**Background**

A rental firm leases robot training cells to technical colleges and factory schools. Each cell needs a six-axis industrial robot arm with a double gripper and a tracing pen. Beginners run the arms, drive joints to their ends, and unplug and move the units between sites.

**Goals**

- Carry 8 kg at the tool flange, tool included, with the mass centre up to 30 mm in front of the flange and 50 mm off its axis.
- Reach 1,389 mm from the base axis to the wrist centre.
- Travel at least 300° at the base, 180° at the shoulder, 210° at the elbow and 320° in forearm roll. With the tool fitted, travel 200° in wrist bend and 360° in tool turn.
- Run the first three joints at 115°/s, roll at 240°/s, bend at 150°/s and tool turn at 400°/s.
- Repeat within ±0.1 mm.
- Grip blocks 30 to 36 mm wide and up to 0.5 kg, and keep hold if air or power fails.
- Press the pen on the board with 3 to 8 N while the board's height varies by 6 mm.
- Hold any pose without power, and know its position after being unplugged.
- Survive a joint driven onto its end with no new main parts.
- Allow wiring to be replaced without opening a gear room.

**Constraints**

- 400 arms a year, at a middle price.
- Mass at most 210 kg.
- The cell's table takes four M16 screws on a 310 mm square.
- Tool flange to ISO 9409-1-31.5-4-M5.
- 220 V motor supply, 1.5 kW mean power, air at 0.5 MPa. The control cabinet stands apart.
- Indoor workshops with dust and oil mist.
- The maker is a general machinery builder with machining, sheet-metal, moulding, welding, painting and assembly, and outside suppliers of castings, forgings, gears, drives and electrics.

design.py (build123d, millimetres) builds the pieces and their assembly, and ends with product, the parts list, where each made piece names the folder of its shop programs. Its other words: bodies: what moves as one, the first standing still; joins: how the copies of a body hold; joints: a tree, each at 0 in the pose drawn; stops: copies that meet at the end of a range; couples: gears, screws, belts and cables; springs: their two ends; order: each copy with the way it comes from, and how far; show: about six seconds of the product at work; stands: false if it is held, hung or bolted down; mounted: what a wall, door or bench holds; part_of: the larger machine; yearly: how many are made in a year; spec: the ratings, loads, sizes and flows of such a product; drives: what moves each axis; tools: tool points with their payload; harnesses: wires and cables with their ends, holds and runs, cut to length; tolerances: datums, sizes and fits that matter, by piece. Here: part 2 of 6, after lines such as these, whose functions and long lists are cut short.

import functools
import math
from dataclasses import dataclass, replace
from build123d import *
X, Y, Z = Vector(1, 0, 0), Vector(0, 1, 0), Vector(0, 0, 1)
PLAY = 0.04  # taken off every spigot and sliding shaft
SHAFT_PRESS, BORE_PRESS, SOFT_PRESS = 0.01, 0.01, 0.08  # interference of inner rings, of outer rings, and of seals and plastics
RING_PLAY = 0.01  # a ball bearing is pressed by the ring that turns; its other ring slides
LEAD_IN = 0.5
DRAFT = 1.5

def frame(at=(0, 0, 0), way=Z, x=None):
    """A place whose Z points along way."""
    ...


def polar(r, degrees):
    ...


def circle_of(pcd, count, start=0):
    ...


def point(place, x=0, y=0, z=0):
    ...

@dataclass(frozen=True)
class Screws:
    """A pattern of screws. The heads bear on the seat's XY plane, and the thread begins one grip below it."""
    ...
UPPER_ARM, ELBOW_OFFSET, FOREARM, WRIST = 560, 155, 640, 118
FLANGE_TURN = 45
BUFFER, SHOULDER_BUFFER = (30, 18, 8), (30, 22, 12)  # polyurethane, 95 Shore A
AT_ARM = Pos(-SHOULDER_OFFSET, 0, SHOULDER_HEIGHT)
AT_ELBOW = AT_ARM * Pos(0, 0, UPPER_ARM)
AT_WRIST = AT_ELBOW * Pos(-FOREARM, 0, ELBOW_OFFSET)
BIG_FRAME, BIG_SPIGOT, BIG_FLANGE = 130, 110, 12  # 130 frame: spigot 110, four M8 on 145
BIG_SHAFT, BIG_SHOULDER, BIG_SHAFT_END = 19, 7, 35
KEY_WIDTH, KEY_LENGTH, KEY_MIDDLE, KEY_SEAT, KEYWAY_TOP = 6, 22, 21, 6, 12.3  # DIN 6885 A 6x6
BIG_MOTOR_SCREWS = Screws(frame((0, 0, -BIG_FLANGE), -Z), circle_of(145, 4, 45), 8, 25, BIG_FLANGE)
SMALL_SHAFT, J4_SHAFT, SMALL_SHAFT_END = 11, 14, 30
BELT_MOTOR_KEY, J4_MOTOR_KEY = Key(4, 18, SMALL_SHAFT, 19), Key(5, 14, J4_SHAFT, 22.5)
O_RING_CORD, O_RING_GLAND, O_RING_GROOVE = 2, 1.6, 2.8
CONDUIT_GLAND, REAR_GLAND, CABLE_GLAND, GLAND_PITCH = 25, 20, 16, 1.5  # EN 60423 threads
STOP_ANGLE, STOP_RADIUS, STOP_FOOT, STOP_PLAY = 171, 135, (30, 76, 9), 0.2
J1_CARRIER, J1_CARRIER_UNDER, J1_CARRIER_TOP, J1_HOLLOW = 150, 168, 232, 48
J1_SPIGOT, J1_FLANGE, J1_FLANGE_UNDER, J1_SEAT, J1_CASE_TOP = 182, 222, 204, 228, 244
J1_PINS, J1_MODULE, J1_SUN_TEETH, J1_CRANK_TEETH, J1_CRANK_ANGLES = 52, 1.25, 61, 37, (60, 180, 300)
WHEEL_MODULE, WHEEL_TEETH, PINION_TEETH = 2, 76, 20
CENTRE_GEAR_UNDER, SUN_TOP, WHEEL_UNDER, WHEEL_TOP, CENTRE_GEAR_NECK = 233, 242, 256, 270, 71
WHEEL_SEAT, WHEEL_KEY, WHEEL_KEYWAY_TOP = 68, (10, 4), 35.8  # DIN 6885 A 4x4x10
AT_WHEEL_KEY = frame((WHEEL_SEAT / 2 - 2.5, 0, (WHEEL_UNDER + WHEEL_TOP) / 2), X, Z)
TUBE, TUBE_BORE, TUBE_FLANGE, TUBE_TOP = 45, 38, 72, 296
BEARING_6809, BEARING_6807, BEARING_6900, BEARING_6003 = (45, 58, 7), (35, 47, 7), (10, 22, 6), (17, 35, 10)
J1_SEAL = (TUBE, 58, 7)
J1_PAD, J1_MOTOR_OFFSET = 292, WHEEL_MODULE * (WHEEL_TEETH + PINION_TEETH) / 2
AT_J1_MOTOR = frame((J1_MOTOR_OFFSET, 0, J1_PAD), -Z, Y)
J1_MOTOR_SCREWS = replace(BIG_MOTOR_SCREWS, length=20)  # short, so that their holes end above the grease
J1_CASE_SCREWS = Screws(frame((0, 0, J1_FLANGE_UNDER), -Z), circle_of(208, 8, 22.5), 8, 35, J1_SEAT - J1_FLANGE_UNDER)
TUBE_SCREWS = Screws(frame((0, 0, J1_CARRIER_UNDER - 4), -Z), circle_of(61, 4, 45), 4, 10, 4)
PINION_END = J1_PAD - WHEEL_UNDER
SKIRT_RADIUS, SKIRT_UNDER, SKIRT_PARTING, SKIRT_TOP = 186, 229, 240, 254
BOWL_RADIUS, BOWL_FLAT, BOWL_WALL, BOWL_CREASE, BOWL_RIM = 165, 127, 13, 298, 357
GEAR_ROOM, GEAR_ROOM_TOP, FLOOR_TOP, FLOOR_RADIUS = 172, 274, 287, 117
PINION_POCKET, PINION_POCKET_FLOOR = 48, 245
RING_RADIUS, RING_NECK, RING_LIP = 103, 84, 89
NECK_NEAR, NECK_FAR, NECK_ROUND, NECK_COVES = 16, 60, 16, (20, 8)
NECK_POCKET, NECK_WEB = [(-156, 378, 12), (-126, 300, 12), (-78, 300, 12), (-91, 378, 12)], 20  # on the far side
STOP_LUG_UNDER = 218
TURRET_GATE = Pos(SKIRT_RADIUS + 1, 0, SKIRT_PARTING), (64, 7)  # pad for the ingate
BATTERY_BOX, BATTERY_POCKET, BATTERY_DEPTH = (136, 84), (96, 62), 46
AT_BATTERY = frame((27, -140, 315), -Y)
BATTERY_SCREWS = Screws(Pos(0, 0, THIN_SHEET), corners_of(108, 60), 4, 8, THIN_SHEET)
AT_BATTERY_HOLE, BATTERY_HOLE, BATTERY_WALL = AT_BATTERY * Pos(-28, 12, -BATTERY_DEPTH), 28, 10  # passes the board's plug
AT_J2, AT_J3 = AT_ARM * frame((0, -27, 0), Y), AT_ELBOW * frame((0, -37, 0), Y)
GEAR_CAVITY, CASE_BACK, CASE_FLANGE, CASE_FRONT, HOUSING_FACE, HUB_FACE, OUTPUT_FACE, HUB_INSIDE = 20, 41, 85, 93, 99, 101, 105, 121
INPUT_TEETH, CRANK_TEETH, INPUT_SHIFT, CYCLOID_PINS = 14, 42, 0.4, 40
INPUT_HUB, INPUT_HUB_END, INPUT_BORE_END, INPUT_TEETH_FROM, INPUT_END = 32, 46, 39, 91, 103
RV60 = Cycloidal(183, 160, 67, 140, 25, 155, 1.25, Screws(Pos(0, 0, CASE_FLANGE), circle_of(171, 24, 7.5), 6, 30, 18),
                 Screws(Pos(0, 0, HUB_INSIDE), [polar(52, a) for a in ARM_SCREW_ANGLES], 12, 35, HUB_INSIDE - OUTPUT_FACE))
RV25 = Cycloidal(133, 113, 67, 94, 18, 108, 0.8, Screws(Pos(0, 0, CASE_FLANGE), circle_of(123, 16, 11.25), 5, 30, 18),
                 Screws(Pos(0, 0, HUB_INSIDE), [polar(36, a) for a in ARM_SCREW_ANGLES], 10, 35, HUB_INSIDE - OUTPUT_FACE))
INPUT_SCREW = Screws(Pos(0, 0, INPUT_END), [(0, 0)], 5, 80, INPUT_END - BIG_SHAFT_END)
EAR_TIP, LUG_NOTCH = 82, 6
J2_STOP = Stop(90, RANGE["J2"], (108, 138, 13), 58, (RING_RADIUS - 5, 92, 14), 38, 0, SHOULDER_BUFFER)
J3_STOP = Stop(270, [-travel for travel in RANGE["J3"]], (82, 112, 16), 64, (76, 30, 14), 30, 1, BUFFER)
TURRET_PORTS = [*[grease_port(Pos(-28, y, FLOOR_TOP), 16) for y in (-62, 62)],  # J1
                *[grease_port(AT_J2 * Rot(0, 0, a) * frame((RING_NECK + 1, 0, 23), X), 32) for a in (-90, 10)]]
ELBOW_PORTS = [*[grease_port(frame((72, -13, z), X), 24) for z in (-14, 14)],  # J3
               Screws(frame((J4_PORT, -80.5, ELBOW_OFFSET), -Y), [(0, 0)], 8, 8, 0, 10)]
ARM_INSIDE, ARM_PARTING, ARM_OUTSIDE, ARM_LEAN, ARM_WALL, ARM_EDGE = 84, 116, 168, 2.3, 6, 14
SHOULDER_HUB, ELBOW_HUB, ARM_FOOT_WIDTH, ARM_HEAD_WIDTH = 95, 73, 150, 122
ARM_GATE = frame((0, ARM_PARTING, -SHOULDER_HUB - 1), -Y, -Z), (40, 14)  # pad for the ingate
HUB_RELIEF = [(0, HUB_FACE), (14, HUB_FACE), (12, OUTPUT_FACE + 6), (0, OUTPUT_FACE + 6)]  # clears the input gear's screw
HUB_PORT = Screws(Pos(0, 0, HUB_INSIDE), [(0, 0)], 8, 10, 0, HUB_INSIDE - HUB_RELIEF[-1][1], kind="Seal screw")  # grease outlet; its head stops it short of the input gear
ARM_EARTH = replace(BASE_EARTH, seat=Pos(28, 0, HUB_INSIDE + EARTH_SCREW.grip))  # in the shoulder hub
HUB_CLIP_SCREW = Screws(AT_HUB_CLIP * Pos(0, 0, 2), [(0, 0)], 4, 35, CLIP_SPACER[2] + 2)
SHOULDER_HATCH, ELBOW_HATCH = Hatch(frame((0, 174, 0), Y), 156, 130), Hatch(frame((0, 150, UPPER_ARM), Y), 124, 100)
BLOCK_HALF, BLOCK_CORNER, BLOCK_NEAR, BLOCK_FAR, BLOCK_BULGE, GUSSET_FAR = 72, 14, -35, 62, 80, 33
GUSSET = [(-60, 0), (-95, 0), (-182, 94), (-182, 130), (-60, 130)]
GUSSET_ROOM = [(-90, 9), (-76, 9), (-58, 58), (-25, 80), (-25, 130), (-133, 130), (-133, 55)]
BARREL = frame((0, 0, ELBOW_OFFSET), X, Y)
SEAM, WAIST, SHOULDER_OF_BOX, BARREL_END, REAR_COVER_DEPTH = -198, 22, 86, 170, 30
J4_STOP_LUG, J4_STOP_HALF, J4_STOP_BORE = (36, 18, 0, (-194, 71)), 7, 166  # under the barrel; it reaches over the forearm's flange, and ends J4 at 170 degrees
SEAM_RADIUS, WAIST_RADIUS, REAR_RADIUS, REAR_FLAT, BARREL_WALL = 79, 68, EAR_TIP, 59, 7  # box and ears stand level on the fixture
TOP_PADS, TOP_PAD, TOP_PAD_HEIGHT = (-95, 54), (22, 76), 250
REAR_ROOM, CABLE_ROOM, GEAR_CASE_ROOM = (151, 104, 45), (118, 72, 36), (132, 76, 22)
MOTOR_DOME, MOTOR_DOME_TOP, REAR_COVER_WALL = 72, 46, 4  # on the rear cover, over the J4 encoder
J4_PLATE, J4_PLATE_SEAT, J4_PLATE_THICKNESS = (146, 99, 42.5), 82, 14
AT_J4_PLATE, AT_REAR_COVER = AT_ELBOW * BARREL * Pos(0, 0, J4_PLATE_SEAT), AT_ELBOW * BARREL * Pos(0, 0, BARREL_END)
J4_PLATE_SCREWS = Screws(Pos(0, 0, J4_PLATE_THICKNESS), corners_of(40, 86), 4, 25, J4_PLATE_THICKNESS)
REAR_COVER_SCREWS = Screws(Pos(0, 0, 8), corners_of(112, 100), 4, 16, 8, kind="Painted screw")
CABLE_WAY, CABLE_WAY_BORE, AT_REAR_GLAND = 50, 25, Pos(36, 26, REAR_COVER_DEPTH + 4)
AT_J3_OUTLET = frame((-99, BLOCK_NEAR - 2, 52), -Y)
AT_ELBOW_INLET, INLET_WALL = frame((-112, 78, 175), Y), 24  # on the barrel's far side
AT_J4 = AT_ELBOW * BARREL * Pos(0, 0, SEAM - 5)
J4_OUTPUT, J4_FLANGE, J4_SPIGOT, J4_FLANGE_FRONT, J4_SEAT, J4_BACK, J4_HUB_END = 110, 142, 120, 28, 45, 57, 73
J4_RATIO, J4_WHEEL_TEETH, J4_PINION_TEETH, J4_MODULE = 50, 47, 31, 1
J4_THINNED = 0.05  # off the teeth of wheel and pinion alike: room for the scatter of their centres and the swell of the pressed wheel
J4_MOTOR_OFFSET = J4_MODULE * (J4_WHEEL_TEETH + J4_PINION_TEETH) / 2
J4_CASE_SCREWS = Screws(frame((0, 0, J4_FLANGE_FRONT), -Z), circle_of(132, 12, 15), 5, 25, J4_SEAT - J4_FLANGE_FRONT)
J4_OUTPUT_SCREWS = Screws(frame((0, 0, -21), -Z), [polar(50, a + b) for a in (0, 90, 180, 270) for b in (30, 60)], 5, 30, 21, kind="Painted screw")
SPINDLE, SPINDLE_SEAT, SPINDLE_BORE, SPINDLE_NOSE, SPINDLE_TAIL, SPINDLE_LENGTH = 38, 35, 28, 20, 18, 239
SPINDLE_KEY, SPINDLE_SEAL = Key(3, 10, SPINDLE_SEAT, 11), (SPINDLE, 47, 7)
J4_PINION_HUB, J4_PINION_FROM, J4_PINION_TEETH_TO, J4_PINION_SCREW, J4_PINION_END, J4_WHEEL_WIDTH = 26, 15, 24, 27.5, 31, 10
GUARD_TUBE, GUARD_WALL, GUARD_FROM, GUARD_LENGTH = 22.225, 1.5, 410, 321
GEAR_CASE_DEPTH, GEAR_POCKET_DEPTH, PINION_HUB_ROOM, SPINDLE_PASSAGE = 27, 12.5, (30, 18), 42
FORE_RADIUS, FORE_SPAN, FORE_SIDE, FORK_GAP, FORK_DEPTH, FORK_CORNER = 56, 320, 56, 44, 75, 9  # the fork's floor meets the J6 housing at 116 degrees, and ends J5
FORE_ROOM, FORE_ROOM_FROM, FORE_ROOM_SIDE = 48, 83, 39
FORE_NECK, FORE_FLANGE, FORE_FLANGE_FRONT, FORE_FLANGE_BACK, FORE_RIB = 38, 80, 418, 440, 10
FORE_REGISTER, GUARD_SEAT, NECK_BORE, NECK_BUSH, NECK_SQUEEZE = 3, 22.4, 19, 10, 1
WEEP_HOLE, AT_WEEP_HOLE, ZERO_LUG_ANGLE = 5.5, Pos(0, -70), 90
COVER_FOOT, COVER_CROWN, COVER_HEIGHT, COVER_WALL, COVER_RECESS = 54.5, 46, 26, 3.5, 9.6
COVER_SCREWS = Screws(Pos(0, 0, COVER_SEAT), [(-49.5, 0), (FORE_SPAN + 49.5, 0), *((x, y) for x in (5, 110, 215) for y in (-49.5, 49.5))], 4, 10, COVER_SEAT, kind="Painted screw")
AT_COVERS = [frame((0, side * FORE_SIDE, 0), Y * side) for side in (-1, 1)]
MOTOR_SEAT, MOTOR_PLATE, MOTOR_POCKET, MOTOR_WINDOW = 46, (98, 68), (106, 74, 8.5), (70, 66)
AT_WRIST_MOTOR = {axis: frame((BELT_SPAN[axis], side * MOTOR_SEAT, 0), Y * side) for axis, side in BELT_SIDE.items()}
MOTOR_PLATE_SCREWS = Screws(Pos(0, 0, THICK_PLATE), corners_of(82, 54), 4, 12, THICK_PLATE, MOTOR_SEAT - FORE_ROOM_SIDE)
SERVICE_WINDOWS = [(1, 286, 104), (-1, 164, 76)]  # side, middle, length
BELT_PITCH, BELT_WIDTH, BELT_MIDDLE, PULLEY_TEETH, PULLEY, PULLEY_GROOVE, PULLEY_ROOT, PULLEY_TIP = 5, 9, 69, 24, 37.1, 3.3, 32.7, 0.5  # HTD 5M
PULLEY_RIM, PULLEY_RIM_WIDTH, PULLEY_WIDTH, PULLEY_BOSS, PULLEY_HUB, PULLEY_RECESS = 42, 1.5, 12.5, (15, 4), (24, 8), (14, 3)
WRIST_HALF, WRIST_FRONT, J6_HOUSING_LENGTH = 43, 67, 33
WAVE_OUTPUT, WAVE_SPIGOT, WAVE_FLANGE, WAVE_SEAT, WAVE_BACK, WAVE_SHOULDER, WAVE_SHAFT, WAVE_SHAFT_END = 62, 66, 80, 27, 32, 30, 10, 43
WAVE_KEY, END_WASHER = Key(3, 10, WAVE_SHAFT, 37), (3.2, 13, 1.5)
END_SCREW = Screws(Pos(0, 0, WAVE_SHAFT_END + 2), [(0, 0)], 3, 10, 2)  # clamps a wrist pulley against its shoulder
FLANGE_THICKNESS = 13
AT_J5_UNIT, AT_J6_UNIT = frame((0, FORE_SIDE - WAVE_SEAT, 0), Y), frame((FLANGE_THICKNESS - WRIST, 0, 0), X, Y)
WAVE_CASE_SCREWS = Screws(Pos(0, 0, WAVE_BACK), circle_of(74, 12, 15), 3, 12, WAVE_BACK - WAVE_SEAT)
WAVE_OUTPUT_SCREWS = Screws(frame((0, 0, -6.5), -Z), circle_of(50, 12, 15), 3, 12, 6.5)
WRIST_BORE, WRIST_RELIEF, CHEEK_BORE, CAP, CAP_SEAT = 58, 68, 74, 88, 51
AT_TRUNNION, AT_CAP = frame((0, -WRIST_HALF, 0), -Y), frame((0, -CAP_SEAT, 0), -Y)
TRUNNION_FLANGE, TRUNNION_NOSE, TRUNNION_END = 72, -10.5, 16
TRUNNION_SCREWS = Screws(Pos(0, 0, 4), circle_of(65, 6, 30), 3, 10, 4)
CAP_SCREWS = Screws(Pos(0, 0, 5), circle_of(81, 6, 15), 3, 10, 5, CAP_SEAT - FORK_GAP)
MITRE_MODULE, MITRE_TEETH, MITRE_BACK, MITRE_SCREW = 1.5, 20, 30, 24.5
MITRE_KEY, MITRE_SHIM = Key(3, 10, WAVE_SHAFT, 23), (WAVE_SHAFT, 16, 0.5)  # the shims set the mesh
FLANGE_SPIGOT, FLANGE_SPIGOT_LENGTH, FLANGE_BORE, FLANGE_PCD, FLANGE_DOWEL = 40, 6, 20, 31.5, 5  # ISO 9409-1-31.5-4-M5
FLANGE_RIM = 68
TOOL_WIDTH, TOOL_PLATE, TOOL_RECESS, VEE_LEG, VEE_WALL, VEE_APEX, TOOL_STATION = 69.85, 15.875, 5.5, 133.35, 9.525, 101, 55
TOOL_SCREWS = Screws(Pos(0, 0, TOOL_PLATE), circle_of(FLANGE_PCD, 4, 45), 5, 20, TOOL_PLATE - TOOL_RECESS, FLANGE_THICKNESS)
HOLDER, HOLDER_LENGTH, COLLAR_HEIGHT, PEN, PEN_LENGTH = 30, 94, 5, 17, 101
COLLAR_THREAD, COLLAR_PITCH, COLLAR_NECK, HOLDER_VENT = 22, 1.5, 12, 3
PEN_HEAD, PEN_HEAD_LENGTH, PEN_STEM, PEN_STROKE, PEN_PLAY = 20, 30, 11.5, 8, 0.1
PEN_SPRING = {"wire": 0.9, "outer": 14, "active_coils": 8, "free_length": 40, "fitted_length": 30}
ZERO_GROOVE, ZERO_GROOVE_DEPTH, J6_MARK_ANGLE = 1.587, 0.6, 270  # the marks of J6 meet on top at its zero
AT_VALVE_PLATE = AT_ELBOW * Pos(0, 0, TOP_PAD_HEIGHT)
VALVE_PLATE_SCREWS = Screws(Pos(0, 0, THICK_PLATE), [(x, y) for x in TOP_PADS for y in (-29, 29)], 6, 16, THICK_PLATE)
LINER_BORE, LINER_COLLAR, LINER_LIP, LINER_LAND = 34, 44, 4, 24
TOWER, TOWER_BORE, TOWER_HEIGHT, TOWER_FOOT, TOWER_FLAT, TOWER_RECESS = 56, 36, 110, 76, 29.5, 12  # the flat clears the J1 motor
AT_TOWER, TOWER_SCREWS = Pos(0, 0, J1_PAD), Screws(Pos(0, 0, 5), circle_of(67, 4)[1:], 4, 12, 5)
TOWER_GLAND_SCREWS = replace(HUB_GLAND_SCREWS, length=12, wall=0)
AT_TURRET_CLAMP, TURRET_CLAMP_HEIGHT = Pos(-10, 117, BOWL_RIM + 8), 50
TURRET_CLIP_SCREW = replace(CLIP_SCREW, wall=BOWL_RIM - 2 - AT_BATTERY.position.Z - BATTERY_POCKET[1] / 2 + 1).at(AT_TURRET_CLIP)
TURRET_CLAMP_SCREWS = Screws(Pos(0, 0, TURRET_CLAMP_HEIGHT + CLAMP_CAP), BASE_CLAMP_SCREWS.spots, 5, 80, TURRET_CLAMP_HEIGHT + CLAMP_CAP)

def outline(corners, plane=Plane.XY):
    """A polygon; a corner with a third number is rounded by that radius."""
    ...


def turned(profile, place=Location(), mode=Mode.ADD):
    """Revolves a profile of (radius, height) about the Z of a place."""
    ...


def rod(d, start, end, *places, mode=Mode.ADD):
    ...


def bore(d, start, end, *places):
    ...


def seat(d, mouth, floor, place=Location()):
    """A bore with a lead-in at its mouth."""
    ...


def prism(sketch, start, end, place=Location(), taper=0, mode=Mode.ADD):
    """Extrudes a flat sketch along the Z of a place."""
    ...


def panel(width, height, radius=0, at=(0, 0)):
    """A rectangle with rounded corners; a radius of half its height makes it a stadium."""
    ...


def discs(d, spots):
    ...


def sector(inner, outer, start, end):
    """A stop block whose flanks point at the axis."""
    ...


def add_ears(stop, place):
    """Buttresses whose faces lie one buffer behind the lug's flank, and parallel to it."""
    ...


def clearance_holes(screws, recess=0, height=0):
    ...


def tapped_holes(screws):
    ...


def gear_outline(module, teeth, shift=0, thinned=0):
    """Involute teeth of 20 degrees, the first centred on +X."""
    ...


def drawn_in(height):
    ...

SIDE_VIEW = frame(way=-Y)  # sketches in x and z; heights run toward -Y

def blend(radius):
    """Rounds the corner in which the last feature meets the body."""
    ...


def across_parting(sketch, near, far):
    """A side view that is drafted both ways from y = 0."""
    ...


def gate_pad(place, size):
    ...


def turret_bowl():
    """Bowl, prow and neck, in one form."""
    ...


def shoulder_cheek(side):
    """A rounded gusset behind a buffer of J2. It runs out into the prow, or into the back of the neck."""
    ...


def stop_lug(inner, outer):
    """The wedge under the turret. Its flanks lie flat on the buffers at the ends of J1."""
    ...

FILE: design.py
@functools.cache
def turret_body():
    with BuildPart() as body:
        turned([(0, J1_SEAT), (FLOOR_RADIUS - 2, J1_SEAT), (FLOOR_RADIUS, SKIRT_PARTING, 4), (SKIRT_RADIUS - 15, SKIRT_PARTING, 4), (SKIRT_RADIUS - 13, SKIRT_UNDER),
                (SKIRT_RADIUS - 0.5, SKIRT_UNDER, 4), (SKIRT_RADIUS, SKIRT_PARTING), (SKIRT_RADIUS - 0.5, SKIRT_TOP, 8),
                (FLOOR_RADIUS - 14, SKIRT_TOP, 6), (FLOOR_RADIUS - 17, FLOOR_TOP, 12), (0, FLOOR_TOP)])
        add(turret_bowl())
        blend(3)
        prism(panel(BIG_FRAME + 2, BIG_FRAME + 2, 16, (J1_MOTOR_OFFSET, 0)), SKIRT_TOP - 2, J1_PAD, taper=DRAFT)
        turned([(0, FLOOR_TOP - 1), (42, FLOOR_TOP - 1), (38, J1_PAD), (0, J1_PAD)])
        # shoulder ring, with a boss for each motor screw, on the prow and the neck
        turned([(0, 0), (RING_NECK, 0), (RING_NECK, 33, 4), (RING_RADIUS, 53, 8), (RING_RADIUS, HOUSING_FACE, 3), (0, HOUSING_FACE)], AT_J2)
        for x, y in circle_of(152, 4, 45):
            turned([(0, 0), (19, 0), (20, 56), (0, 56)], AT_J2 * Pos(x, y))
            blend(3)
        turned([(0, 0), (RING_LIP, 0), (RING_LIP, 8, 3), (RING_NECK - 5, 12), (0, 12)], AT_J2)
        prism(outline(NECK_POCKET), -NECK_FAR - 2, -NECK_NEAR - NECK_WEB, SIDE_VIEW, taper=5, mode=Mode.SUBTRACT)
        for angle, side in J2_STOP.ends:
            add(AT_ARM * SIDE_VIEW * Rot(0, 0, angle) * shoulder_cheek(side))
        for reach, under in (((FLOOR_RADIUS - 5, SKIRT_RADIUS - 10), SKIRT_UNDER + 1), ((STOP_RADIUS - BUFFER[0] / 2, STOP_RADIUS + BUFFER[0] / 2), STOP_LUG_UNDER)):
            prism(stop_lug(*reach), SKIRT_PARTING, under, Rot(0, 0, STOP_ANGLE - 180), 1)
        gate_pad(*TURRET_GATE)
        # battery box and the pad of the harness clamp
        prism(panel(*BATTERY_BOX, 6), -20, 0, AT_BATTERY)
        prism(panel(BATTERY_POCKET[0] + 18, 38, 6, (AT_BATTERY.position.X, AT_BATTERY.position.Y + 38)), SKIRT_TOP - 2, BOWL_RIM - 2, taper=DRAFT)
        prism(panel(62, 28, 6, (0, -2)), SKIRT_TOP - 2 - AT_TURRET_CLAMP.position.Z, 0, AT_TURRET_CLAMP, taper=DRAFT)
        prism(panel(58, 36, 6, (AT_TURRET_CLAMP.position.X, 96)), SKIRT_TOP - 2, FLOOR_TOP - 2, taper=DRAFT)
    return body.part


def motor_seat(place, depth, screws=BIG_MOTOR_SCREWS):
    """Spigot bore, O-ring recess and tapped holes for a 130-frame motor."""
    bore(BIG_SPIGOT, 0, depth, place)
    bore(BIG_SPIGOT + 2 * O_RING_GROOVE, 0, O_RING_GLAND, place)
    tapped_holes(screws.at(place))


def reducer_seat(unit, place):
    """The stepped bore of J2 or J3, from the motor's face through to the reducer's flange."""
    motor_seat(place, GEAR_CAVITY + 1)
    turned([(0, GEAR_CAVITY), (BIG_SPIGOT / 2, GEAR_CAVITY), (max(BIG_SPIGOT, unit.spigot - 6) / 2, CASE_BACK - 2), (0, CASE_BACK - 2)], place, Mode.SUBTRACT)
    bore(unit.flange + 2, unit.seat, HOUSING_FACE, place)
    seat(unit.spigot, unit.seat, CASE_BACK - 2, place)
    tapped_holes(unit.case_screws.at(place))


@functools.cache
def turret_rooms():
    """The J1 gear room and the battery pocket."""
    with BuildPart() as rooms:
        turned([(0, J1_SEAT), (GEAR_ROOM / 2 + 2, J1_SEAT), (GEAR_ROOM / 2, GEAR_ROOM_TOP, 4), (0, GEAR_ROOM_TOP)])
        prism(panel(*BATTERY_POCKET, 5), 0, -BATTERY_DEPTH, AT_BATTERY, taper=1)
    return rooms.part


def make_turret():
    with BuildPart() as turret:
        add(turret_body())
        add(turret_rooms(), mode=Mode.SUBTRACT)
        seat(J1_SPIGOT, J1_SEAT, J1_CASE_TOP + 2)
        bore(J1_HOLLOW, GEAR_ROOM_TOP, J1_PAD)
        seat(J1_SEAL[1], J1_PAD, J1_PAD - J1_SEAL[2])
        motor_seat(AT_J1_MOTOR, 6, J1_MOTOR_SCREWS)
        bore(PINION_POCKET, 0, J1_PAD - PINION_POCKET_FLOOR, AT_J1_MOTOR)
        reducer_seat(RV60, AT_J2)
        bore(BATTERY_HOLE, -BATTERY_WALL - 2, 1, AT_BATTERY_HOLE)
        for screws in (J1_CASE_SCREWS, TOWER_SCREWS.at(AT_TOWER), TURRET_CLIP_SCREW, BATTERY_SCREWS.at(AT_BATTERY), TURRET_CLAMP_SCREWS.at(AT_TURRET_CLAMP), *TURRET_PORTS):
            tapped_holes(screws)
    return turret.part


def arm_shell(inset):
    """The upper arm's beam and hubs, drafted both ways from the parting; an inset gives the room inside."""
    with BuildSketch() as side:
        Circle(SHOULDER_HUB - inset)
        with Locations((0, UPPER_ARM)):
            Circle(ELBOW_HUB - inset)
        foot, head = ARM_FOOT_WIDTH / 2 - inset, ARM_HEAD_WIDTH / 2 - inset
        Polygon((-foot, 0), (foot, 0), (head, UPPER_ARM), (-head, UPPER_ARM), align=None)
        fillet(side.vertices().filter_by_position(Axis.Y, 10, UPPER_ARM - 10), 150 + inset)
    with BuildPart() as shell:
        prism(side.sketch, -ARM_PARTING, -ARM_INSIDE - inset, SIDE_VIEW, taper=DRAFT)
        prism(side.sketch, -ARM_PARTING, -ARM_OUTSIDE - 10, SIDE_VIEW, taper=DRAFT)
        split(bisect_by=Plane((0, ARM_OUTSIDE - inset, 0), z_dir=(0, *polar(1, ARM_LEAN))), keep=Keep.BOTTOM)
        flanks = shell.faces().sort_by(SortBy.AREA)[-2:]
        fillet(flanks.edges(), ARM_EDGE - inset)
    return shell.part


ARM_HUBS = [(RV60, AT_ARM.inverse() * AT_J2, SHOULDER_HATCH), (RV25, AT_ARM.inverse() * AT_J3, ELBOW_HATCH)]


@functools.cache
def arm_body():
    with BuildPart() as body:
        add(arm_shell(0))
        gate_pad(*ARM_GATE)
        for unit, place, hatch in ARM_HUBS:
            boss = unit.boss / 2
            turned([(0, HUB_FACE), (boss, HUB_FACE), (boss + 1, HUB_FACE + 32), (0, HUB_FACE + 32)], place)
            blend(2)
            turned([(0, 0), (hatch.boss / 2, 0), (hatch.boss / 2 + 1, -16), (0, -16)], hatch.place)
        for stop, z in ((J2_STOP, 0), (J3_STOP, UPPER_ARM)):
            (inner, outer, half), place = stop.lug, Pos(0, 0, z) * SIDE_VIEW * Rot(0, 0, stop.middle)
            prism(sector(inner, outer, -half, half), -ARM_INSIDE, -stop.lug_tip, place, taper=DRAFT)
            tip, *_, root = edges(Select.LAST).group_by(Axis.Y)
            fillet(tip + root, 2)
            prism(panel(60, 16, 0, ((inner + outer) / 2 + 9, 0)), -stop.lug_tip, -stop.lug_tip - LUG_NOTCH, place, 10, Mode.SUBTRACT)  # shelters an index plate
    return body.part


@functools.cache
def arm_room():
    with BuildPart() as room:
        add(arm_shell(ARM_WALL))
        unit, place, hatch = ARM_HUBS[0]
        turned([(0, HUB_FACE), (hatch.opening / 2 + 24, HUB_FACE), (hatch.opening / 2 + 4, HUB_INSIDE), (0, HUB_INSIDE)], place, Mode.SUBTRACT)
        for unit, place, hatch in ARM_HUBS:
            turned([(0, 0), (hatch.boss / 2 + 12, 0), (hatch.boss / 2 - 2, -15), (0, -15)], hatch.place, Mode.SUBTRACT)
            rod(hatch.opening, point(place, z=HUB_INSIDE).Y - hatch.place.position.Y, 0, hatch.place)
    return room.part


def make_upper_arm():
    with BuildPart() as arm:
        add(arm_body())
        add(arm_room(), mode=Mode.SUBTRACT)
        for unit, place, hatch in ARM_HUBS:
            seat(unit.carrier, HUB_FACE, OUTPUT_FACE, place)
            turned(HUB_RELIEF, place, Mode.SUBTRACT)
            tapped_holes(HUB_PORT.at(place))
            clearance_holes(unit.arm_screws.at(place))
            tapped_holes(hatch.screws.at(hatch.place))
        for screws in (ARM_EARTH, HUB_CLIP_SCREW):
            tapped_holes(screws.at(ARM_HUBS[0][1]))
    return arm.part


def rear_section(inset=0):
    """The rear box: round sides, and a top and bottom that fall away from the parting."""
    flat, reach = REAR_FLAT - inset, REAR_RADIUS + 10
    edge = flat - drawn_in(reach)
    with BuildSketch() as section:
        Circle(REAR_RADIUS - inset)
        Polygon((-reach, -edge), (0, -flat), (reach, -edge), (reach, edge), (0, flat), (-reach, edge), align=None, mode=Mode.INTERSECT)
    return section.sketch


@functools.cache
def elbow_body():
    with BuildPart() as rear:
        prism(rear_section(), WAIST, BARREL_END, BARREL)
        turned([(WAIST_RADIUS - 1, WAIST), (REAR_RADIUS + 1, SHOULDER_OF_BOX), (REAR_RADIUS + 1, WAIST)], BARREL, Mode.SUBTRACT)
    with BuildPart() as gusset:
        add(across_parting(outline([(*c, 6) for c in GUSSET]), BLOCK_NEAR, GUSSET_FAR))
        near, *_, far = gusset.edges().group_by(Axis.Y)
        fillet(near + far, 3)
    with BuildPart() as body:
        turned([(0, SEAM), (SEAM_RADIUS, SEAM), (SEAM_RADIUS - 0.5, SEAM + 30, 60), (WAIST_RADIUS, WAIST + 2, 20), (REAR_FLAT - 2, SHOULDER_OF_BOX), (0, SHOULDER_OF_BOX)], BARREL)
        add(rear.part)
        block = outline([(-BLOCK_HALF, -BLOCK_HALF, BLOCK_CORNER), (BLOCK_HALF, -BLOCK_HALF, BLOCK_CORNER), (BLOCK_HALF, 145), (-BLOCK_HALF, 145)])
        add(across_parting(block, BLOCK_NEAR, BLOCK_FAR))
        blend(2)
        turned([(0, -9), (BLOCK_HALF - 2, -9), (BLOCK_BULGE, 0), (BLOCK_BULGE - drawn_in(BLOCK_FAR), BLOCK_FAR), (0, BLOCK_FAR)], frame(way=Y, x=Z))
        add(gusset.part)
        prism(panel(BIG_FRAME + 8, BIG_FRAME + 8, 12), 3, 0, AT_ELBOW.inverse() * AT_J3)
        turned([(0, -INLET_WALL), (19, -INLET_WALL), (18, 0), (0, 0)], AT_ELBOW_INLET)
        rod(26, -4, 0, AT_J3_OUTLET)
        for x in TOP_PADS:
            add(across_parting(panel(TOP_PAD[0] + 2, 60, 0, (x, TOP_PAD_HEIGHT - 26)), -TOP_PAD[1] / 2, TOP_PAD[1] / 2))
            blend(4)
        split(bisect_by=Plane.XY.offset(TOP_PAD_HEIGHT), keep=Keep.BOTTOM)
        add_ears(J3_STOP, SIDE_VIEW)
        add(across_parting(panel(*J4_STOP_LUG), -J4_STOP_HALF, J4_STOP_HALF))
    return body.part


@functools.cache
def elbow_room():
    ledge = SEAM - 5 + J4_BACK + 10
    with BuildPart() as room:
        turned([(0, SEAM), (J4_SPIGOT / 2 - 3, SEAM), (J4_SPIGOT / 2 - 3, ledge), (SEAM_RADIUS - 3 - BARREL_WALL, ledge + 8, 6), (WAIST_RADIUS - BARREL_WALL, WAIST),
                (WAIST_RADIUS - BARREL_WALL - 7, J4_PLATE_SEAT - 20, 6), (0, J4_PLATE_SEAT - 20)], BARREL)
        prism(panel(*CABLE_ROOM), WAIST, J4_PLATE_SEAT, BARREL)
        prism(panel(*GEAR_CASE_ROOM), J4_PLATE_SEAT - GEAR_CASE_DEPTH - 3, J4_PLATE_SEAT + J4_PLATE_THICKNESS, BARREL)
        prism(panel(*REAR_ROOM), J4_PLATE_SEAT + 8, BARREL_END, BARREL)
        prism(outline([(*c, 6) for c in GUSSET_ROOM]), BARREL_WALL - GUSSET_FAR, -BLOCK_NEAR - BARREL_WALL, SIDE_VIEW)
    return room.part


def make_elbow_housing():
    unit = AT_ELBOW.inverse() * AT_J4
    with BuildPart() as elbow:
        add(elbow_body())
        add(elbow_room(), mode=Mode.SUBTRACT)
        reducer_seat(RV25, AT_ELBOW.inverse() * AT_J3)
        bore(J4_FLANGE + 1, 0, J4_SEAT, unit)
        seat(J4_SPIGOT, J4_SEAT, J4_BACK + 2, unit)
        bore(J4_STOP_BORE, SEAM - 16, SEAM, BARREL)  # frees the forearm's flange from the stop lug
        prism(panel(*J4_PLATE), J4_PLATE_SEAT, J4_PLATE_SEAT + J4_PLATE_THICKNESS, BARREL, mode=Mode.SUBTRACT)
        bore(CONDUIT_GLAND, -INLET_WALL, 0, AT_ELBOW_INLET)
        bore(CABLE_GLAND, -12, 0, AT_J3_OUTLET)
        for screws in (J4_CASE_SCREWS.at(AT_J4), J4_PLATE_SCREWS.at(AT_J4_PLATE), REAR_COVER_SCREWS.at(AT_REAR_COVER), VALVE_PLATE_SCREWS.at(AT_VALVE_PLATE)):
            tapped_holes(screws.seen_from(AT_ELBOW))
        for port in ELBOW_PORTS:
            tapped_holes(port)
    return elbow.part


def motor_dome(inset):
    r, top = MOTOR_DOME / 2 - inset, MOTOR_DOME_TOP - inset
    turned([(0, REAR_COVER_DEPTH - 10), (r + 0.5, REAR_COVER_DEPTH - 10), (r - 0.5, top, 6 - inset), (0, top)], Pos(-J4_MOTOR_OFFSET, 0))


@functools.cache
def rear_cover_body():
    with BuildPart() as body:
        loft([rear_section(0.5), Pos(0, 0, REAR_COVER_DEPTH) * rear_section(3)], ruled=True)
        chamfer(body.edges().group_by(Axis.Z)[-1], 3)
        turned([(0, -5), (18, -5), (16, 0), (0, 0)], AT_REAR_GLAND)
        motor_dome(0)
    return body.part


@functools.cache
def rear_cover_room():
    with BuildPart() as room:
        prism(panel(*REAR_ROOM[:2], 99), 0, REAR_COVER_DEPTH - REAR_COVER_WALL, taper=3)
        fillet(room.edges().group_by(Axis.Z)[-1], 4)
        motor_dome(REAR_COVER_WALL)
    return room.part


def make_rear_cover():
    with BuildPart() as cover:
        add(rear_cover_body())
        add(rear_cover_room(), mode=Mode.SUBTRACT)
        clearance_holes(REAR_COVER_SCREWS)
        for x, y in REAR_COVER_SCREWS.spots:  # the heads lie in notches that are open to the outside
            prism(panel(COVER_RECESS + 10, COVER_RECESS, 99, (5, 0)), REAR_COVER_SCREWS.grip, REAR_COVER_DEPTH, frame((x, y, 0), x=Y * y), mode=Mode.SUBTRACT)
        bore(REAR_GLAND, -12, 0, AT_REAR_GLAND)  # passes the terminal box's M12 plug
    return cover.part


def stadium(radius):
    """The round-ended outline that the forearm and its covers share."""
    return panel(FORE_SPAN + 2 * radius, 2 * radius, radius, (FORE_SPAN / 2, 0))


ALONG_FOREARM = frame(way=X, x=Y)
FORE_SCREWS = J4_OUTPUT_SCREWS.at(AT_J4).seen_from(AT_WRIST)
J5_CASE_THREADS = replace(WAVE_CASE_SCREWS, wall=FORE_SIDE - FORK_GAP).at(AT_J5_UNIT)


@functools.cache
def forearm_body():
    with BuildPart() as body:
        add(across_parting(stadium(FORE_RADIUS), -FORE_SIDE, FORE_SIDE))
        turned([(0, FORE_SPAN), (FORE_NECK, FORE_SPAN), (FORE_NECK, FORE_FLANGE_FRONT, 3), (FORE_FLANGE, FORE_FLANGE_FRONT + 2, 5),
                (FORE_FLANGE, FORE_FLANGE_BACK), (0, FORE_FLANGE_BACK)], ALONG_FOREARM)
        blend(5)
        rib = outline([(355, 30), (FORE_FLANGE_FRONT + 3, 30), (FORE_FLANGE_FRONT + 3, 66), (FORE_FLANGE_FRONT - 6, 64), (385, 46), (355, 42)])
        for turn in (0, 90, 180, 270):
            prism(rib, -FORE_RIB / 2, FORE_RIB / 2, Rot(turn, 0, 0))
        rod(11, -4, 0, *FORE_SCREWS.places())
        prism(panel(18, 14, 2, (FORE_FLANGE, 0)), FORE_FLANGE_FRONT + 6, FORE_FLANGE_BACK, ALONG_FOREARM * Rot(0, 0, ZERO_LUG_ANGLE))  # carries an index plate, and meets the elbow's stop lug
    return body.part


@functools.cache
def forearm_room():
    """The motor room with its side windows, and the cable passage in the neck."""
    with BuildPart() as room:
        prism(stadium(FORE_ROOM), -FORE_ROOM_SIDE, FORE_ROOM_SIDE, SIDE_VIEW)
        split(bisect_by=Plane.YZ.offset(FORE_ROOM_FROM))
        fillet(room.edges().filter_by(Axis.Y, reverse=True), 4)
        turned([(0, FORE_SPAN), (28, FORE_SPAN), (28, GUARD_FROM - 26, 6), (NECK_BORE / 2, GUARD_FROM - 16, 3), (NECK_BORE / 2, FORE_FLANGE_BACK), (0, FORE_FLANGE_BACK)], ALONG_FOREARM)
        for place in AT_WRIST_MOTOR.values():
            prism(panel(*MOTOR_WINDOW, 6), -20, FORE_SIDE - MOTOR_SEAT, place)
            prism(panel(26, 30, 3, (-7, 31)), -20, FORE_SIDE - MOTOR_SEAT, place)  # passes the motor's sockets
        for side, middle, length in SERVICE_WINDOWS:
            prism(panel(length, 91, 12, (middle, 0)), -side * 20, -side * FORE_SIDE, SIDE_VIEW)
    return room.part

def make_forearm():
    with BuildPart() as forearm:
        add(forearm_body())
        add(forearm_room(), mode=Mode.SUBTRACT)
        prism(panel(2 * FORK_DEPTH, 2 * FORK_GAP, FORK_CORNER), -60, 60, mode=Mode.SUBTRACT)
        seat(WAVE_SPIGOT, WAVE_SEAT, 0, AT_J5_UNIT)
        bore(CHEEK_BORE, -10, 0, AT_CAP)
        seat(CAP, FORE_SIDE - CAP_SEAT, 0, AT_CAP)
        for place in AT_WRIST_MOTOR.values():
            prism(panel(*MOTOR_POCKET), 0, FORE_SIDE - MOTOR_SEAT, place, mode=Mode.SUBTRACT)
            tapped_holes(MOTOR_PLATE_SCREWS.at(place))
        seat(J4_OUTPUT, FORE_FLANGE_BACK, FORE_FLANGE_BACK - FORE_REGISTER, ALONG_FOREARM)
        seat(GUARD_SEAT, FORE_FLANGE_BACK - FORE_REGISTER, GUARD_FROM, ALONG_FOREARM)
        bore(WEEP_HOLE, FORE_FLANGE_FRONT - 4, FORE_FLANGE_BACK, ALONG_FOREARM * AT_WEEP_HOLE)
        clearance_holes(FORE_SCREWS)
        for screws in (J5_CASE_THREADS, CAP_SCREWS.at(AT_CAP), *[COVER_SCREWS.at(p) for p in AT_COVERS]):
            tapped_holes(screws)
    return forearm.part


@functools.cache
def side_cover_room():
    with BuildPart() as room:
        loft([stadium(COVER_FOOT - COVER_WALL - 1), Pos(0, 0, COVER_HEIGHT - COVER_WALL) * stadium(COVER_CROWN - COVER_WALL)], ruled=True)
        fillet(room.edges().group_by(Axis.Z)[-1], 4)
        prism(discs(COVER_RECESS + 7, COVER_SCREWS.spots), COVER_HEIGHT, 0, taper=2, mode=Mode.SUBTRACT)
    return room.part


@functools.cache
def side_cover_body():
    with BuildPart() as body:
        loft([stadium(COVER_FOOT), Pos(0, 0, COVER_HEIGHT) * stadium(COVER_CROWN)], ruled=True)
        fillet(body.edges().group_by(Axis.Z)[-1], 8)
    return body.part


def make_side_cover():
    with BuildPart() as cover:
        add(side_cover_body())
        add(side_cover_room(), mode=Mode.SUBTRACT)
        clearance_holes(COVER_SCREWS, COVER_RECESS, COVER_HEIGHT)
    return cover.part


# ======== Turned pieces and gears
def keyway(start, end, width=KEY_WIDTH, top=KEYWAY_TOP):
    prism(panel(top, width, 0, (top / 2, 0)), start, end, mode=Mode.SUBTRACT)


def set_screw_hole(z, reach=30):
    bore(4, 0, reach, frame((0, 0, z), X))


def key_seat(key):
    prism(panel(key.length, key.width, 9), 0, key.width, key.place, mode=Mode.SUBTRACT)


def o_ring_groove(d, z, place=Location()):
    """A groove in a spigot."""
    turned([(d / 2 - O_RING_GLAND, z - O_RING_GROOVE / 2), (d / 2, z - O_RING_GROOVE / 2), (d / 2, z + O_RING_GROOVE / 2), (d / 2 - O_RING_GLAND, z + O_RING_GROOVE / 2)],
           place, Mode.SUBTRACT)


def steps(*rows, inside=False, edge=LEAD_IN):
    """A turned contour through rows of (diameter, from, to), with a lead-in at both ends."""
    contour = [(d / 2, z) for d, start, end in rows for z in (start, end)]
    (r0, z0), (r1, z1), lead = contour[0], contour[-1], edge if inside else -edge
    return [(r0 + lead, z0), (r0, z0 + edge), *contour[1:-1], (r1, z1 - edge), (r1 + lead, z1)]


def blank(outside, inside=()):
    """Revolves an outer contour and a bore, both listed with rising z."""
    turned([*outside, *(inside[::-1] or [(0, outside[-1][1]), (0, outside[0][1])])])


def tip_diameter(module, teeth, shift=0):
    return module * (teeth + 2 + 2 * shift)


def teeth(module, count, start, end, shift=0, thinned=0):
    """Cuts the gaps into a blank of the tip diameter."""
    gaps = Face(Wire.make_circle(tip_diameter(module, count, shift) / 2 + 1), [gear_outline(module, count, shift, thinned).outer_wire()])
    prism(gaps, start, end, mode=Mode.SUBTRACT)


CIRCLIP_GROOVE, CIRCLIP_SECTION = (43.5, WHEEL_TOP, WHEEL_TOP + 1.6), (2.3, 1.5)  # snap ring SW 45: it has no lugs, and bears on the inner ring only
TUBE_SPIGOT, TUBE_JOURNAL = (J1_HOLLOW - PLAY, J1_CARRIER_UNDER, CENTRE_GEAR_UNDER), (TUBE - RING_PLAY, CENTRE_GEAR_UNDER, TUBE_TOP)
CABLE_TUBE_OUTSIDE = steps((TUBE_FLANGE, J1_CARRIER_UNDER - TUBE_SCREWS.grip, J1_CARRIER_UNDER), TUBE_SPIGOT, TUBE_JOURNAL)
TUBE_O_RING = J1_CARRIER_UNDER + 10  # keeps the grease out of the base
CABLE_TUBE_INSIDE = [(TUBE_BORE / 2 + 2, CABLE_TUBE_OUTSIDE[0][1]), (TUBE_BORE / 2, J1_CARRIER_UNDER), (TUBE_BORE / 2, TUBE_TOP - 4), (TUBE_BORE / 2 + 2, TUBE_TOP)]


def make_cable_tube():
    with BuildPart() as tube:
        blank(CABLE_TUBE_OUTSIDE, CABLE_TUBE_INSIDE)
        d, start, end = CIRCLIP_GROOVE
        turned([(d / 2, start), (TUBE, start), (TUBE, end), (d / 2, end)], mode=Mode.SUBTRACT)
        o_ring_groove(J1_HOLLOW, TUBE_O_RING)
        clearance_holes(TUBE_SCREWS)
    return tube.part


LINER_UNDER, LINER_TOP = CABLE_TUBE_OUTSIDE[0][1] - LINER_LIP, TUBE_TOP + LINER_LIP
LINER_OUTSIDE = steps((TUBE_BORE - 0.2, LINER_UNDER, TUBE_TOP - LINER_LAND - 1), (TUBE_BORE + SOFT_PRESS, TUBE_TOP - LINER_LAND, TUBE_TOP), (LINER_COLLAR, TUBE_TOP, LINER_TOP), edge=0.3)
LINER_INSIDE = [(LINER_BORE / 2 + 1, LINER_UNDER), (LINER_BORE / 2, LINER_UNDER + LINER_LIP), (LINER_BORE / 2, TUBE_TOP), (LINER_BORE / 2 + 2, LINER_TOP)]


def make_tube_liner():
    """It stands out at both ends of the cable tube, so that the wires touch no steel."""
    with BuildPart() as liner:
        blank(LINER_OUTSIDE, LINER_INSIDE)
    return liner.part


TOWER_OUTSIDE = steps((TOWER_FOOT, 0, TOWER_SCREWS.grip), (TOWER, TOWER_SCREWS.grip, TOWER_HEIGHT))
TOWER_INSIDE = steps((J1_HOLLOW, 0, TOWER_RECESS), (TOWER_BORE, TOWER_RECESS + 6, TOWER_HEIGHT), inside=True)
TOWER_THREADS = TOWER_GLAND_SCREWS.at(Pos(0, 0, TOWER_HEIGHT))


def make_harness_tower():
    with BuildPart() as tower:
        blank(TOWER_OUTSIDE, TOWER_INSIDE)
        split(bisect_by=Plane.YZ.offset(TOWER_FLAT), keep=Keep.BOTTOM)
        clearance_holes(TOWER_SCREWS)
        tapped_holes(TOWER_THREADS)
    return tower.part


CENTRE_GEAR_OUTSIDE = steps((tip_diameter(J1_MODULE, J1_SUN_TEETH), CENTRE_GEAR_UNDER, SUN_TOP), (CENTRE_GEAR_NECK, SUN_TOP, WHEEL_UNDER),
                            (WHEEL_SEAT - PLAY, WHEEL_UNDER, WHEEL_TOP))
CENTRE_GEAR_SEATS = [(BEARING_6809[1] - BORE_PRESS, z, z + BEARING_6809[2]) for z in (CENTRE_GEAR_UNDER, WHEEL_TOP - BEARING_6809[2])]
CENTRE_GEAR_INSIDE = steps(CENTRE_GEAR_SEATS[0], (54, CENTRE_GEAR_SEATS[0][2], CENTRE_GEAR_SEATS[1][1]), CENTRE_GEAR_SEATS[1], inside=True)


def make_centre_gear():
    with BuildPart() as gear:
        blank(CENTRE_GEAR_OUTSIDE, CENTRE_GEAR_INSIDE)
        teeth(J1_MODULE, J1_SUN_TEETH, CENTRE_GEAR_UNDER, SUN_TOP)
        prism(panel(*WHEEL_KEY, 9), 0, WHEEL_KEY[1], AT_WHEEL_KEY, mode=Mode.SUBTRACT)
    return gear.part


SPACER_SPAN = CENTRE_GEAR_SEATS[0][2], CENTRE_GEAR_SEATS[1][1]  # between the inner rings
SPACER_OUTSIDE, SPACER_INSIDE = steps((49, *SPACER_SPAN)), steps((TUBE + 0.1, *SPACER_SPAN), inside=True)


def make_bearing_spacer():
    with BuildPart() as spacer:
        blank(SPACER_OUTSIDE, SPACER_INSIDE)
    return spacer.part


CENTRE_WHEEL_OUTSIDE = steps((tip_diameter(WHEEL_MODULE, WHEEL_TEETH), WHEEL_UNDER, WHEEL_TOP))
CENTRE_WHEEL_INSIDE = steps((WHEEL_SEAT, WHEEL_UNDER, WHEEL_TOP), inside=True)


def make_centre_wheel():
    """A piece of its own, so that the hob can run out of the centre gear's teeth."""
    with BuildPart() as wheel:
        blank(CENTRE_WHEEL_OUTSIDE, CENTRE_WHEEL_INSIDE)
        teeth(WHEEL_MODULE, WHEEL_TEETH, WHEEL_UNDER, WHEEL_TOP)
        keyway(WHEEL_UNDER, WHEEL_TOP, WHEEL_KEY[1], WHEEL_KEYWAY_TOP)
    return wheel.part


J1_PINION_TEETH_FROM = PINION_END - 16
J1_PINION_OUTSIDE = steps((INPUT_HUB, BIG_SHOULDER, J1_PINION_TEETH_FROM), (tip_diameter(WHEEL_MODULE, PINION_TEETH), J1_PINION_TEETH_FROM, PINION_END))
J1_PINION_INSIDE = steps((BIG_SHAFT, BIG_SHOULDER, PINION_END), inside=True)


def make_j1_pinion():
    with BuildPart() as pinion:
        blank(J1_PINION_OUTSIDE, J1_PINION_INSIDE)
        teeth(WHEEL_MODULE, PINION_TEETH, J1_PINION_TEETH_FROM, PINION_END)
        keyway(BIG_SHOULDER, PINION_END)
    return pinion.part


BROACH_RELIEF = (2 * KEYWAY_TOP + 0.6, BIG_SHAFT_END, INPUT_BORE_END)


def input_gear_outside(unit):
    tip, neck = tip_diameter(unit.module, INPUT_TEETH, INPUT_SHIFT), INPUT_TEETH_FROM - 15
    return steps((INPUT_HUB, BIG_SHOULDER, INPUT_HUB_END), (tip, INPUT_HUB_END, neck), ((INPUT_TEETH - 2) * unit.module, neck, INPUT_TEETH_FROM), (tip, INPUT_TEETH_FROM, INPUT_END))


def make_input_gear(unit):
    with BuildPart() as gear:
        blank(input_gear_outside(unit))
        teeth(unit.module, INPUT_TEETH, INPUT_TEETH_FROM, INPUT_END, INPUT_SHIFT)
        seat(BIG_SHAFT, BIG_SHOULDER, INPUT_BORE_END)
        bore(*BROACH_RELIEF)
        clearance_holes(INPUT_SCREW)
        keyway(BIG_SHOULDER, BIG_SHAFT_END)
    return gear.part


WHEEL_PRESS = 0.05
J4_WHEEL_SEAT = SPINDLE_LENGTH - SPINDLE_TAIL
SPINDLE_ROUNDS = [(SPINDLE_SEAT - PLAY, 0, SPINDLE_NOSE), (SPINDLE, SPINDLE_NOSE, J4_WHEEL_SEAT), (SPINDLE_SEAT + 1 + WHEEL_PRESS, J4_WHEEL_SEAT, SPINDLE_LENGTH - BEARING_6807[2]),
                  (SPINDLE_SEAT + SHAFT_PRESS, SPINDLE_LENGTH - BEARING_6807[2], SPINDLE_LENGTH)]
SPINDLE_OUTSIDE, SPINDLE_INSIDE = steps(*SPINDLE_ROUNDS), steps((SPINDLE_BORE, 0, SPINDLE_LENGTH), inside=True)


def make_j4_spindle():
    with BuildPart() as spindle:
        blank(SPINDLE_OUTSIDE, SPINDLE_INSIDE)
        key_seat(SPINDLE_KEY)
    return spindle.part


J4_WHEEL_OUTSIDE = steps((tip_diameter(J4_MODULE, J4_WHEEL_TEETH), 0, J4_WHEEL_WIDTH))
J4_WHEEL_INSIDE = steps((SPINDLE_SEAT + 1, 0, J4_WHEEL_WIDTH), inside=True)


def make_j4_wheel():
    with BuildPart() as wheel:
        blank(J4_WHEEL_OUTSIDE, J4_WHEEL_INSIDE)
        teeth(J4_MODULE, J4_WHEEL_TEETH, 0, J4_WHEEL_WIDTH, thinned=J4_THINNED)
    return wheel.part


J4_PINION_OUTSIDE = steps((tip_diameter(J4_MODULE, J4_PINION_TEETH), J4_PINION_FROM, J4_PINION_TEETH_TO), (J4_PINION_HUB, J4_PINION_TEETH_TO, J4_PINION_END))
J4_PINION_INSIDE = steps((J4_SHAFT, J4_PINION_FROM, J4_PINION_END), inside=True)


def make_j4_pinion():
    with BuildPart() as pinion:
        blank(J4_PINION_OUTSIDE, J4_PINION_INSIDE)
        teeth(J4_MODULE, J4_PINION_TEETH, J4_PINION_FROM, J4_PINION_TEETH_TO, thinned=J4_THINNED)
        keyway(J4_PINION_FROM, J4_PINION_END, J4_MOTOR_KEY.width, J4_MOTOR_KEY.roof)
        set_screw_hole(J4_PINION_SCREW)
    return pinion.part


BELT_TRACK, PULLEY_SCREW, WRIST_PULLEY_LENGTH = PULLEY_RIM_WIDTH + 5, -PULLEY_HUB[1] / 2, PULLEY_WIDTH + PULLEY_BOSS[1]
PULLEY_ROWS = [(PULLEY_RIM, 0, PULLEY_RIM_WIDTH), (PULLEY, PULLEY_RIM_WIDTH, PULLEY_WIDTH)]
MOTOR_PULLEY = steps((PULLEY_HUB[0], -PULLEY_HUB[1], 0), *PULLEY_ROWS), steps((SMALL_SHAFT, -PULLEY_HUB[1], PULLEY_WIDTH), inside=True)
WRIST_PULLEY = (steps(*PULLEY_ROWS, (PULLEY_BOSS[0], PULLEY_WIDTH, WRIST_PULLEY_LENGTH)),
                steps((PULLEY_RECESS[0], 0, PULLEY_RECESS[1]), (WAVE_SHAFT, PULLEY_RECESS[1], WRIST_PULLEY_LENGTH), inside=True))


def groove_flank():
    """Where a tooth's rounded tip leaves the crest, its centre, and where it runs into the round root."""
    root, tip, reach = (PULLEY_ROOT + PULLEY_GROOVE) / 2, PULLEY / 2 - PULLEY_TIP, PULLEY_GROOVE / 2 + PULLEY_TIP
    centre = Vector(polar(tip, math.degrees(math.acos((root**2 + tip**2 - reach**2) / (2 * root * tip)))))
    return centre + centre.normalized() * PULLEY_TIP, centre, centre + (X * root - centre).normalized() * PULLEY_TIP


def keyed_pulley(outside, inside, key):
    """One rim each: the motor's pulley guides the belt's inner edge, the wrist's pulley its outer edge."""
    crest, _, flank = groove_flank()
    with BuildSketch() as groove:
        with BuildLine():
            Polyline((PULLEY_RIM / 2, 0), (PULLEY_RIM / 2, crest.Y), crest)
            RadiusArc(crest, flank, PULLEY_TIP)
            mirror(about=Plane.XZ)
            ThreePointArc(flank, (PULLEY_ROOT / 2, 0), (flank.X, -flank.Y))
        make_face()
    with BuildSketch() as grooves:
        with PolarLocations(0, PULLEY_TEETH):
            add(groove.sketch)
    blank(outside, inside)
    prism(grooves.sketch, PULLEY_RIM_WIDTH, PULLEY_WIDTH, mode=Mode.SUBTRACT)
    keyway(inside[0][1], inside[-1][1], key.width, key.roof)


def make_motor_pulley():
    with BuildPart() as pulley:
        keyed_pulley(*MOTOR_PULLEY, BELT_MOTOR_KEY)
        set_screw_hole(PULLEY_SCREW)
    return pulley.part


def make_wrist_pulley():
    with BuildPart() as pulley:
        keyed_pulley(*WRIST_PULLEY, WAVE_KEY)
    return pulley.part


TRUNNION_SEATS = [(BEARING_6900[1] + RING_PLAY, z, z + BEARING_6900[2]) for z in (TRUNNION_NOSE, TRUNNION_END - BEARING_6900[2])]
TRUNNION_OUTSIDE = steps((32, TRUNNION_NOSE, -4), (WRIST_BORE - PLAY, -4, 0), (TRUNNION_FLANGE, 0, TRUNNION_SCREWS.grip),
                         (38, TRUNNION_SCREWS.grip, TRUNNION_END - BEARING_6807[2]), (BEARING_6807[0] + SHAFT_PRESS, TRUNNION_END - BEARING_6807[2], TRUNNION_END))
CROSS_SPACER_SPAN, CROSS_FLOAT = (TRUNNION_SEATS[0][2], TRUNNION_SEATS[1][1]), 0.15  # the land is shorter than the spacer, so the outer rings stay free
TRUNNION_LAND = (19, CROSS_SPACER_SPAN[0], CROSS_SPACER_SPAN[1] - CROSS_FLOAT)
TRUNNION_INSIDE = steps(TRUNNION_SEATS[0], TRUNNION_LAND, (TRUNNION_SEATS[1][0], TRUNNION_LAND[2], TRUNNION_END), inside=True)


def make_trunnion():
    with BuildPart() as trunnion:
        blank(TRUNNION_OUTSIDE, TRUNNION_INSIDE)
        clearance_holes(TRUNNION_SCREWS)
    return trunnion.part


CROSS_SPACER, CROSS_SPACER_BORE = 13.5, WAVE_SHAFT + 0.1
CROSS_SPACER_OUTSIDE, CROSS_SPACER_INSIDE = steps((CROSS_SPACER, *CROSS_SPACER_SPAN), edge=0.2), steps((CROSS_SPACER_BORE, *CROSS_SPACER_SPAN), inside=True, edge=0.2)


def make_cross_spacer():
    """The pulley's screw clamps both inner rings through it against the cross shaft's collar, past the balls."""
    with BuildPart() as spacer:
        blank(CROSS_SPACER_OUTSIDE, CROSS_SPACER_INSIDE)
    return spacer.part


CAP_OUTSIDE = steps((CAP - PLAY, 0, CAP_SCREWS.grip), (56, CAP_SCREWS.grip, 10.5))
CAP_INSIDE = steps((BEARING_6807[1] + RING_PLAY, 0, 8.5), (43, 8.5, 10.5), inside=True)


def make_bearing_cap():
    with BuildPart() as cap:
        blank(CAP_OUTSIDE, CAP_INSIDE)
        clearance_holes(CAP_SCREWS)
    return cap.part


MITRE_SHOULDER = MITRE_BACK + MITRE_SHIM[2]
CROSS_SHAFT_END = Pos(0, 0, AT_J5_UNIT.position.Y)  # it ends as the J5 unit's shaft does, and takes the same pulley
CROSS_SHAFT_OUTSIDE = steps((WAVE_SHAFT - PLAY / 2, 15, MITRE_SHOULDER), (13, MITRE_SHOULDER, WRIST_HALF + TRUNNION_NOSE),
                            (WAVE_SHAFT + SHAFT_PRESS, WRIST_HALF + TRUNNION_NOSE, WRIST_HALF + TRUNNION_END),
                            (WAVE_SHAFT - PLAY / 2, WRIST_HALF + TRUNNION_END + 1, CROSS_SHAFT_END.position.Z + WAVE_SHAFT_END))
CROSS_SHAFT_KEYS = [MITRE_KEY, replace(WAVE_KEY, middle=CROSS_SHAFT_END.position.Z + WAVE_KEY.middle)]


def make_cross_shaft():
    with BuildPart() as shaft:
        blank(CROSS_SHAFT_OUTSIDE)
        for key in CROSS_SHAFT_KEYS:
            key_seat(key)
        tapped_holes(END_SCREW.at(CROSS_SHAFT_END))
    return shaft.part


J6_SHAFT_END, J6_SHAFT_SOCKET, J6_SHAFT_SCREW, J6_BEARING_FROM = WRIST - FLANGE_THICKNESS - WAVE_SHOULDER, 57, 65, 34
J6_SHAFT_OUTSIDE = steps((WAVE_SHAFT - PLAY / 2, 15, MITRE_SHOULDER), (BEARING_6003[0] + SHAFT_PRESS, MITRE_SHOULDER, J6_BEARING_FROM + BEARING_6003[2]),
                         (21, J6_BEARING_FROM + BEARING_6003[2], J6_SHAFT_END))
SLOT_RELIEF, AT_SLOT_RELIEF = 4, frame((0, 0, J6_SHAFT_SOCKET + 2.5), X)  # the slotting tool runs out in this cross hole


def make_j6_shaft():
    with BuildPart() as shaft:
        blank(J6_SHAFT_OUTSIDE)
        seat(WAVE_SHAFT, J6_SHAFT_END, J6_SHAFT_SOCKET)
        bore(SLOT_RELIEF, 0, 12, AT_SLOT_RELIEF)
        keyway(AT_SLOT_RELIEF.position.Z, J6_SHAFT_END, WAVE_KEY.width, WAVE_KEY.roof)
        key_seat(MITRE_KEY)
        set_screw_hole(J6_SHAFT_SCREW)
    return shaft.part


FLANGE_BACK = -FLANGE_THICKNESS - 2.5
FLANGE_OUTSIDE = steps((FLANGE_RIM, FLANGE_BACK, -FLANGE_SPIGOT_LENGTH), (FLANGE_SPIGOT, -FLANGE_SPIGOT_LENGTH, 0))
FLANGE_INSIDE = steps((WAVE_OUTPUT, FLANGE_BACK, -FLANGE_THICKNESS), (FLANGE_BORE, -FLANGE_THICKNESS, 0), inside=True)
FLANGE_SCREWS, FLANGE_RECESS = Screws(Pos(0, 0, 4 - FLANGE_THICKNESS), WAVE_OUTPUT_SCREWS.spots, 3, 10, 4), 6.5
FLANGE_THREADS = TOOL_SCREWS.at(Pos(0, 0, -TOOL_RECESS))
AT_DOWEL, AT_FLANGE_MARK = Pos(FLANGE_PCD / 2, 0), Rot(0, 0, 180 - FLANGE_TURN) * frame((FLANGE_RIM / 2, 0, 0), X, Z)


def make_tool_flange():
    with BuildPart() as flange:
        blank(FLANGE_OUTSIDE, FLANGE_INSIDE)
        clearance_holes(FLANGE_SCREWS, FLANGE_RECESS, 4)
        tapped_holes(FLANGE_THREADS)
        prism(panel(40, ZERO_GROOVE), -ZERO_GROOVE_DEPTH, 0, AT_FLANGE_MARK, mode=Mode.SUBTRACT)
        bore(FLANGE_DOWEL, -FLANGE_THICKNESS, 0, AT_DOWEL)
    return flange.part


HOLDER_OUTSIDE = steps((24, 0, 8.5), (HOLDER, 8.5, HOLDER_LENGTH))
HOLDER_FLOOR, HOLDER_THREAD_END = HOLDER_LENGTH - COLLAR_NECK - PEN_HEAD_LENGTH - PEN_SPRING["fitted_length"], HOLDER_LENGTH - COLLAR_NECK - 2.5
HOLDER_CORE = (COLLAR_THREAD - COLLAR_PITCH, HOLDER_THREAD_END - 3, HOLDER_LENGTH)
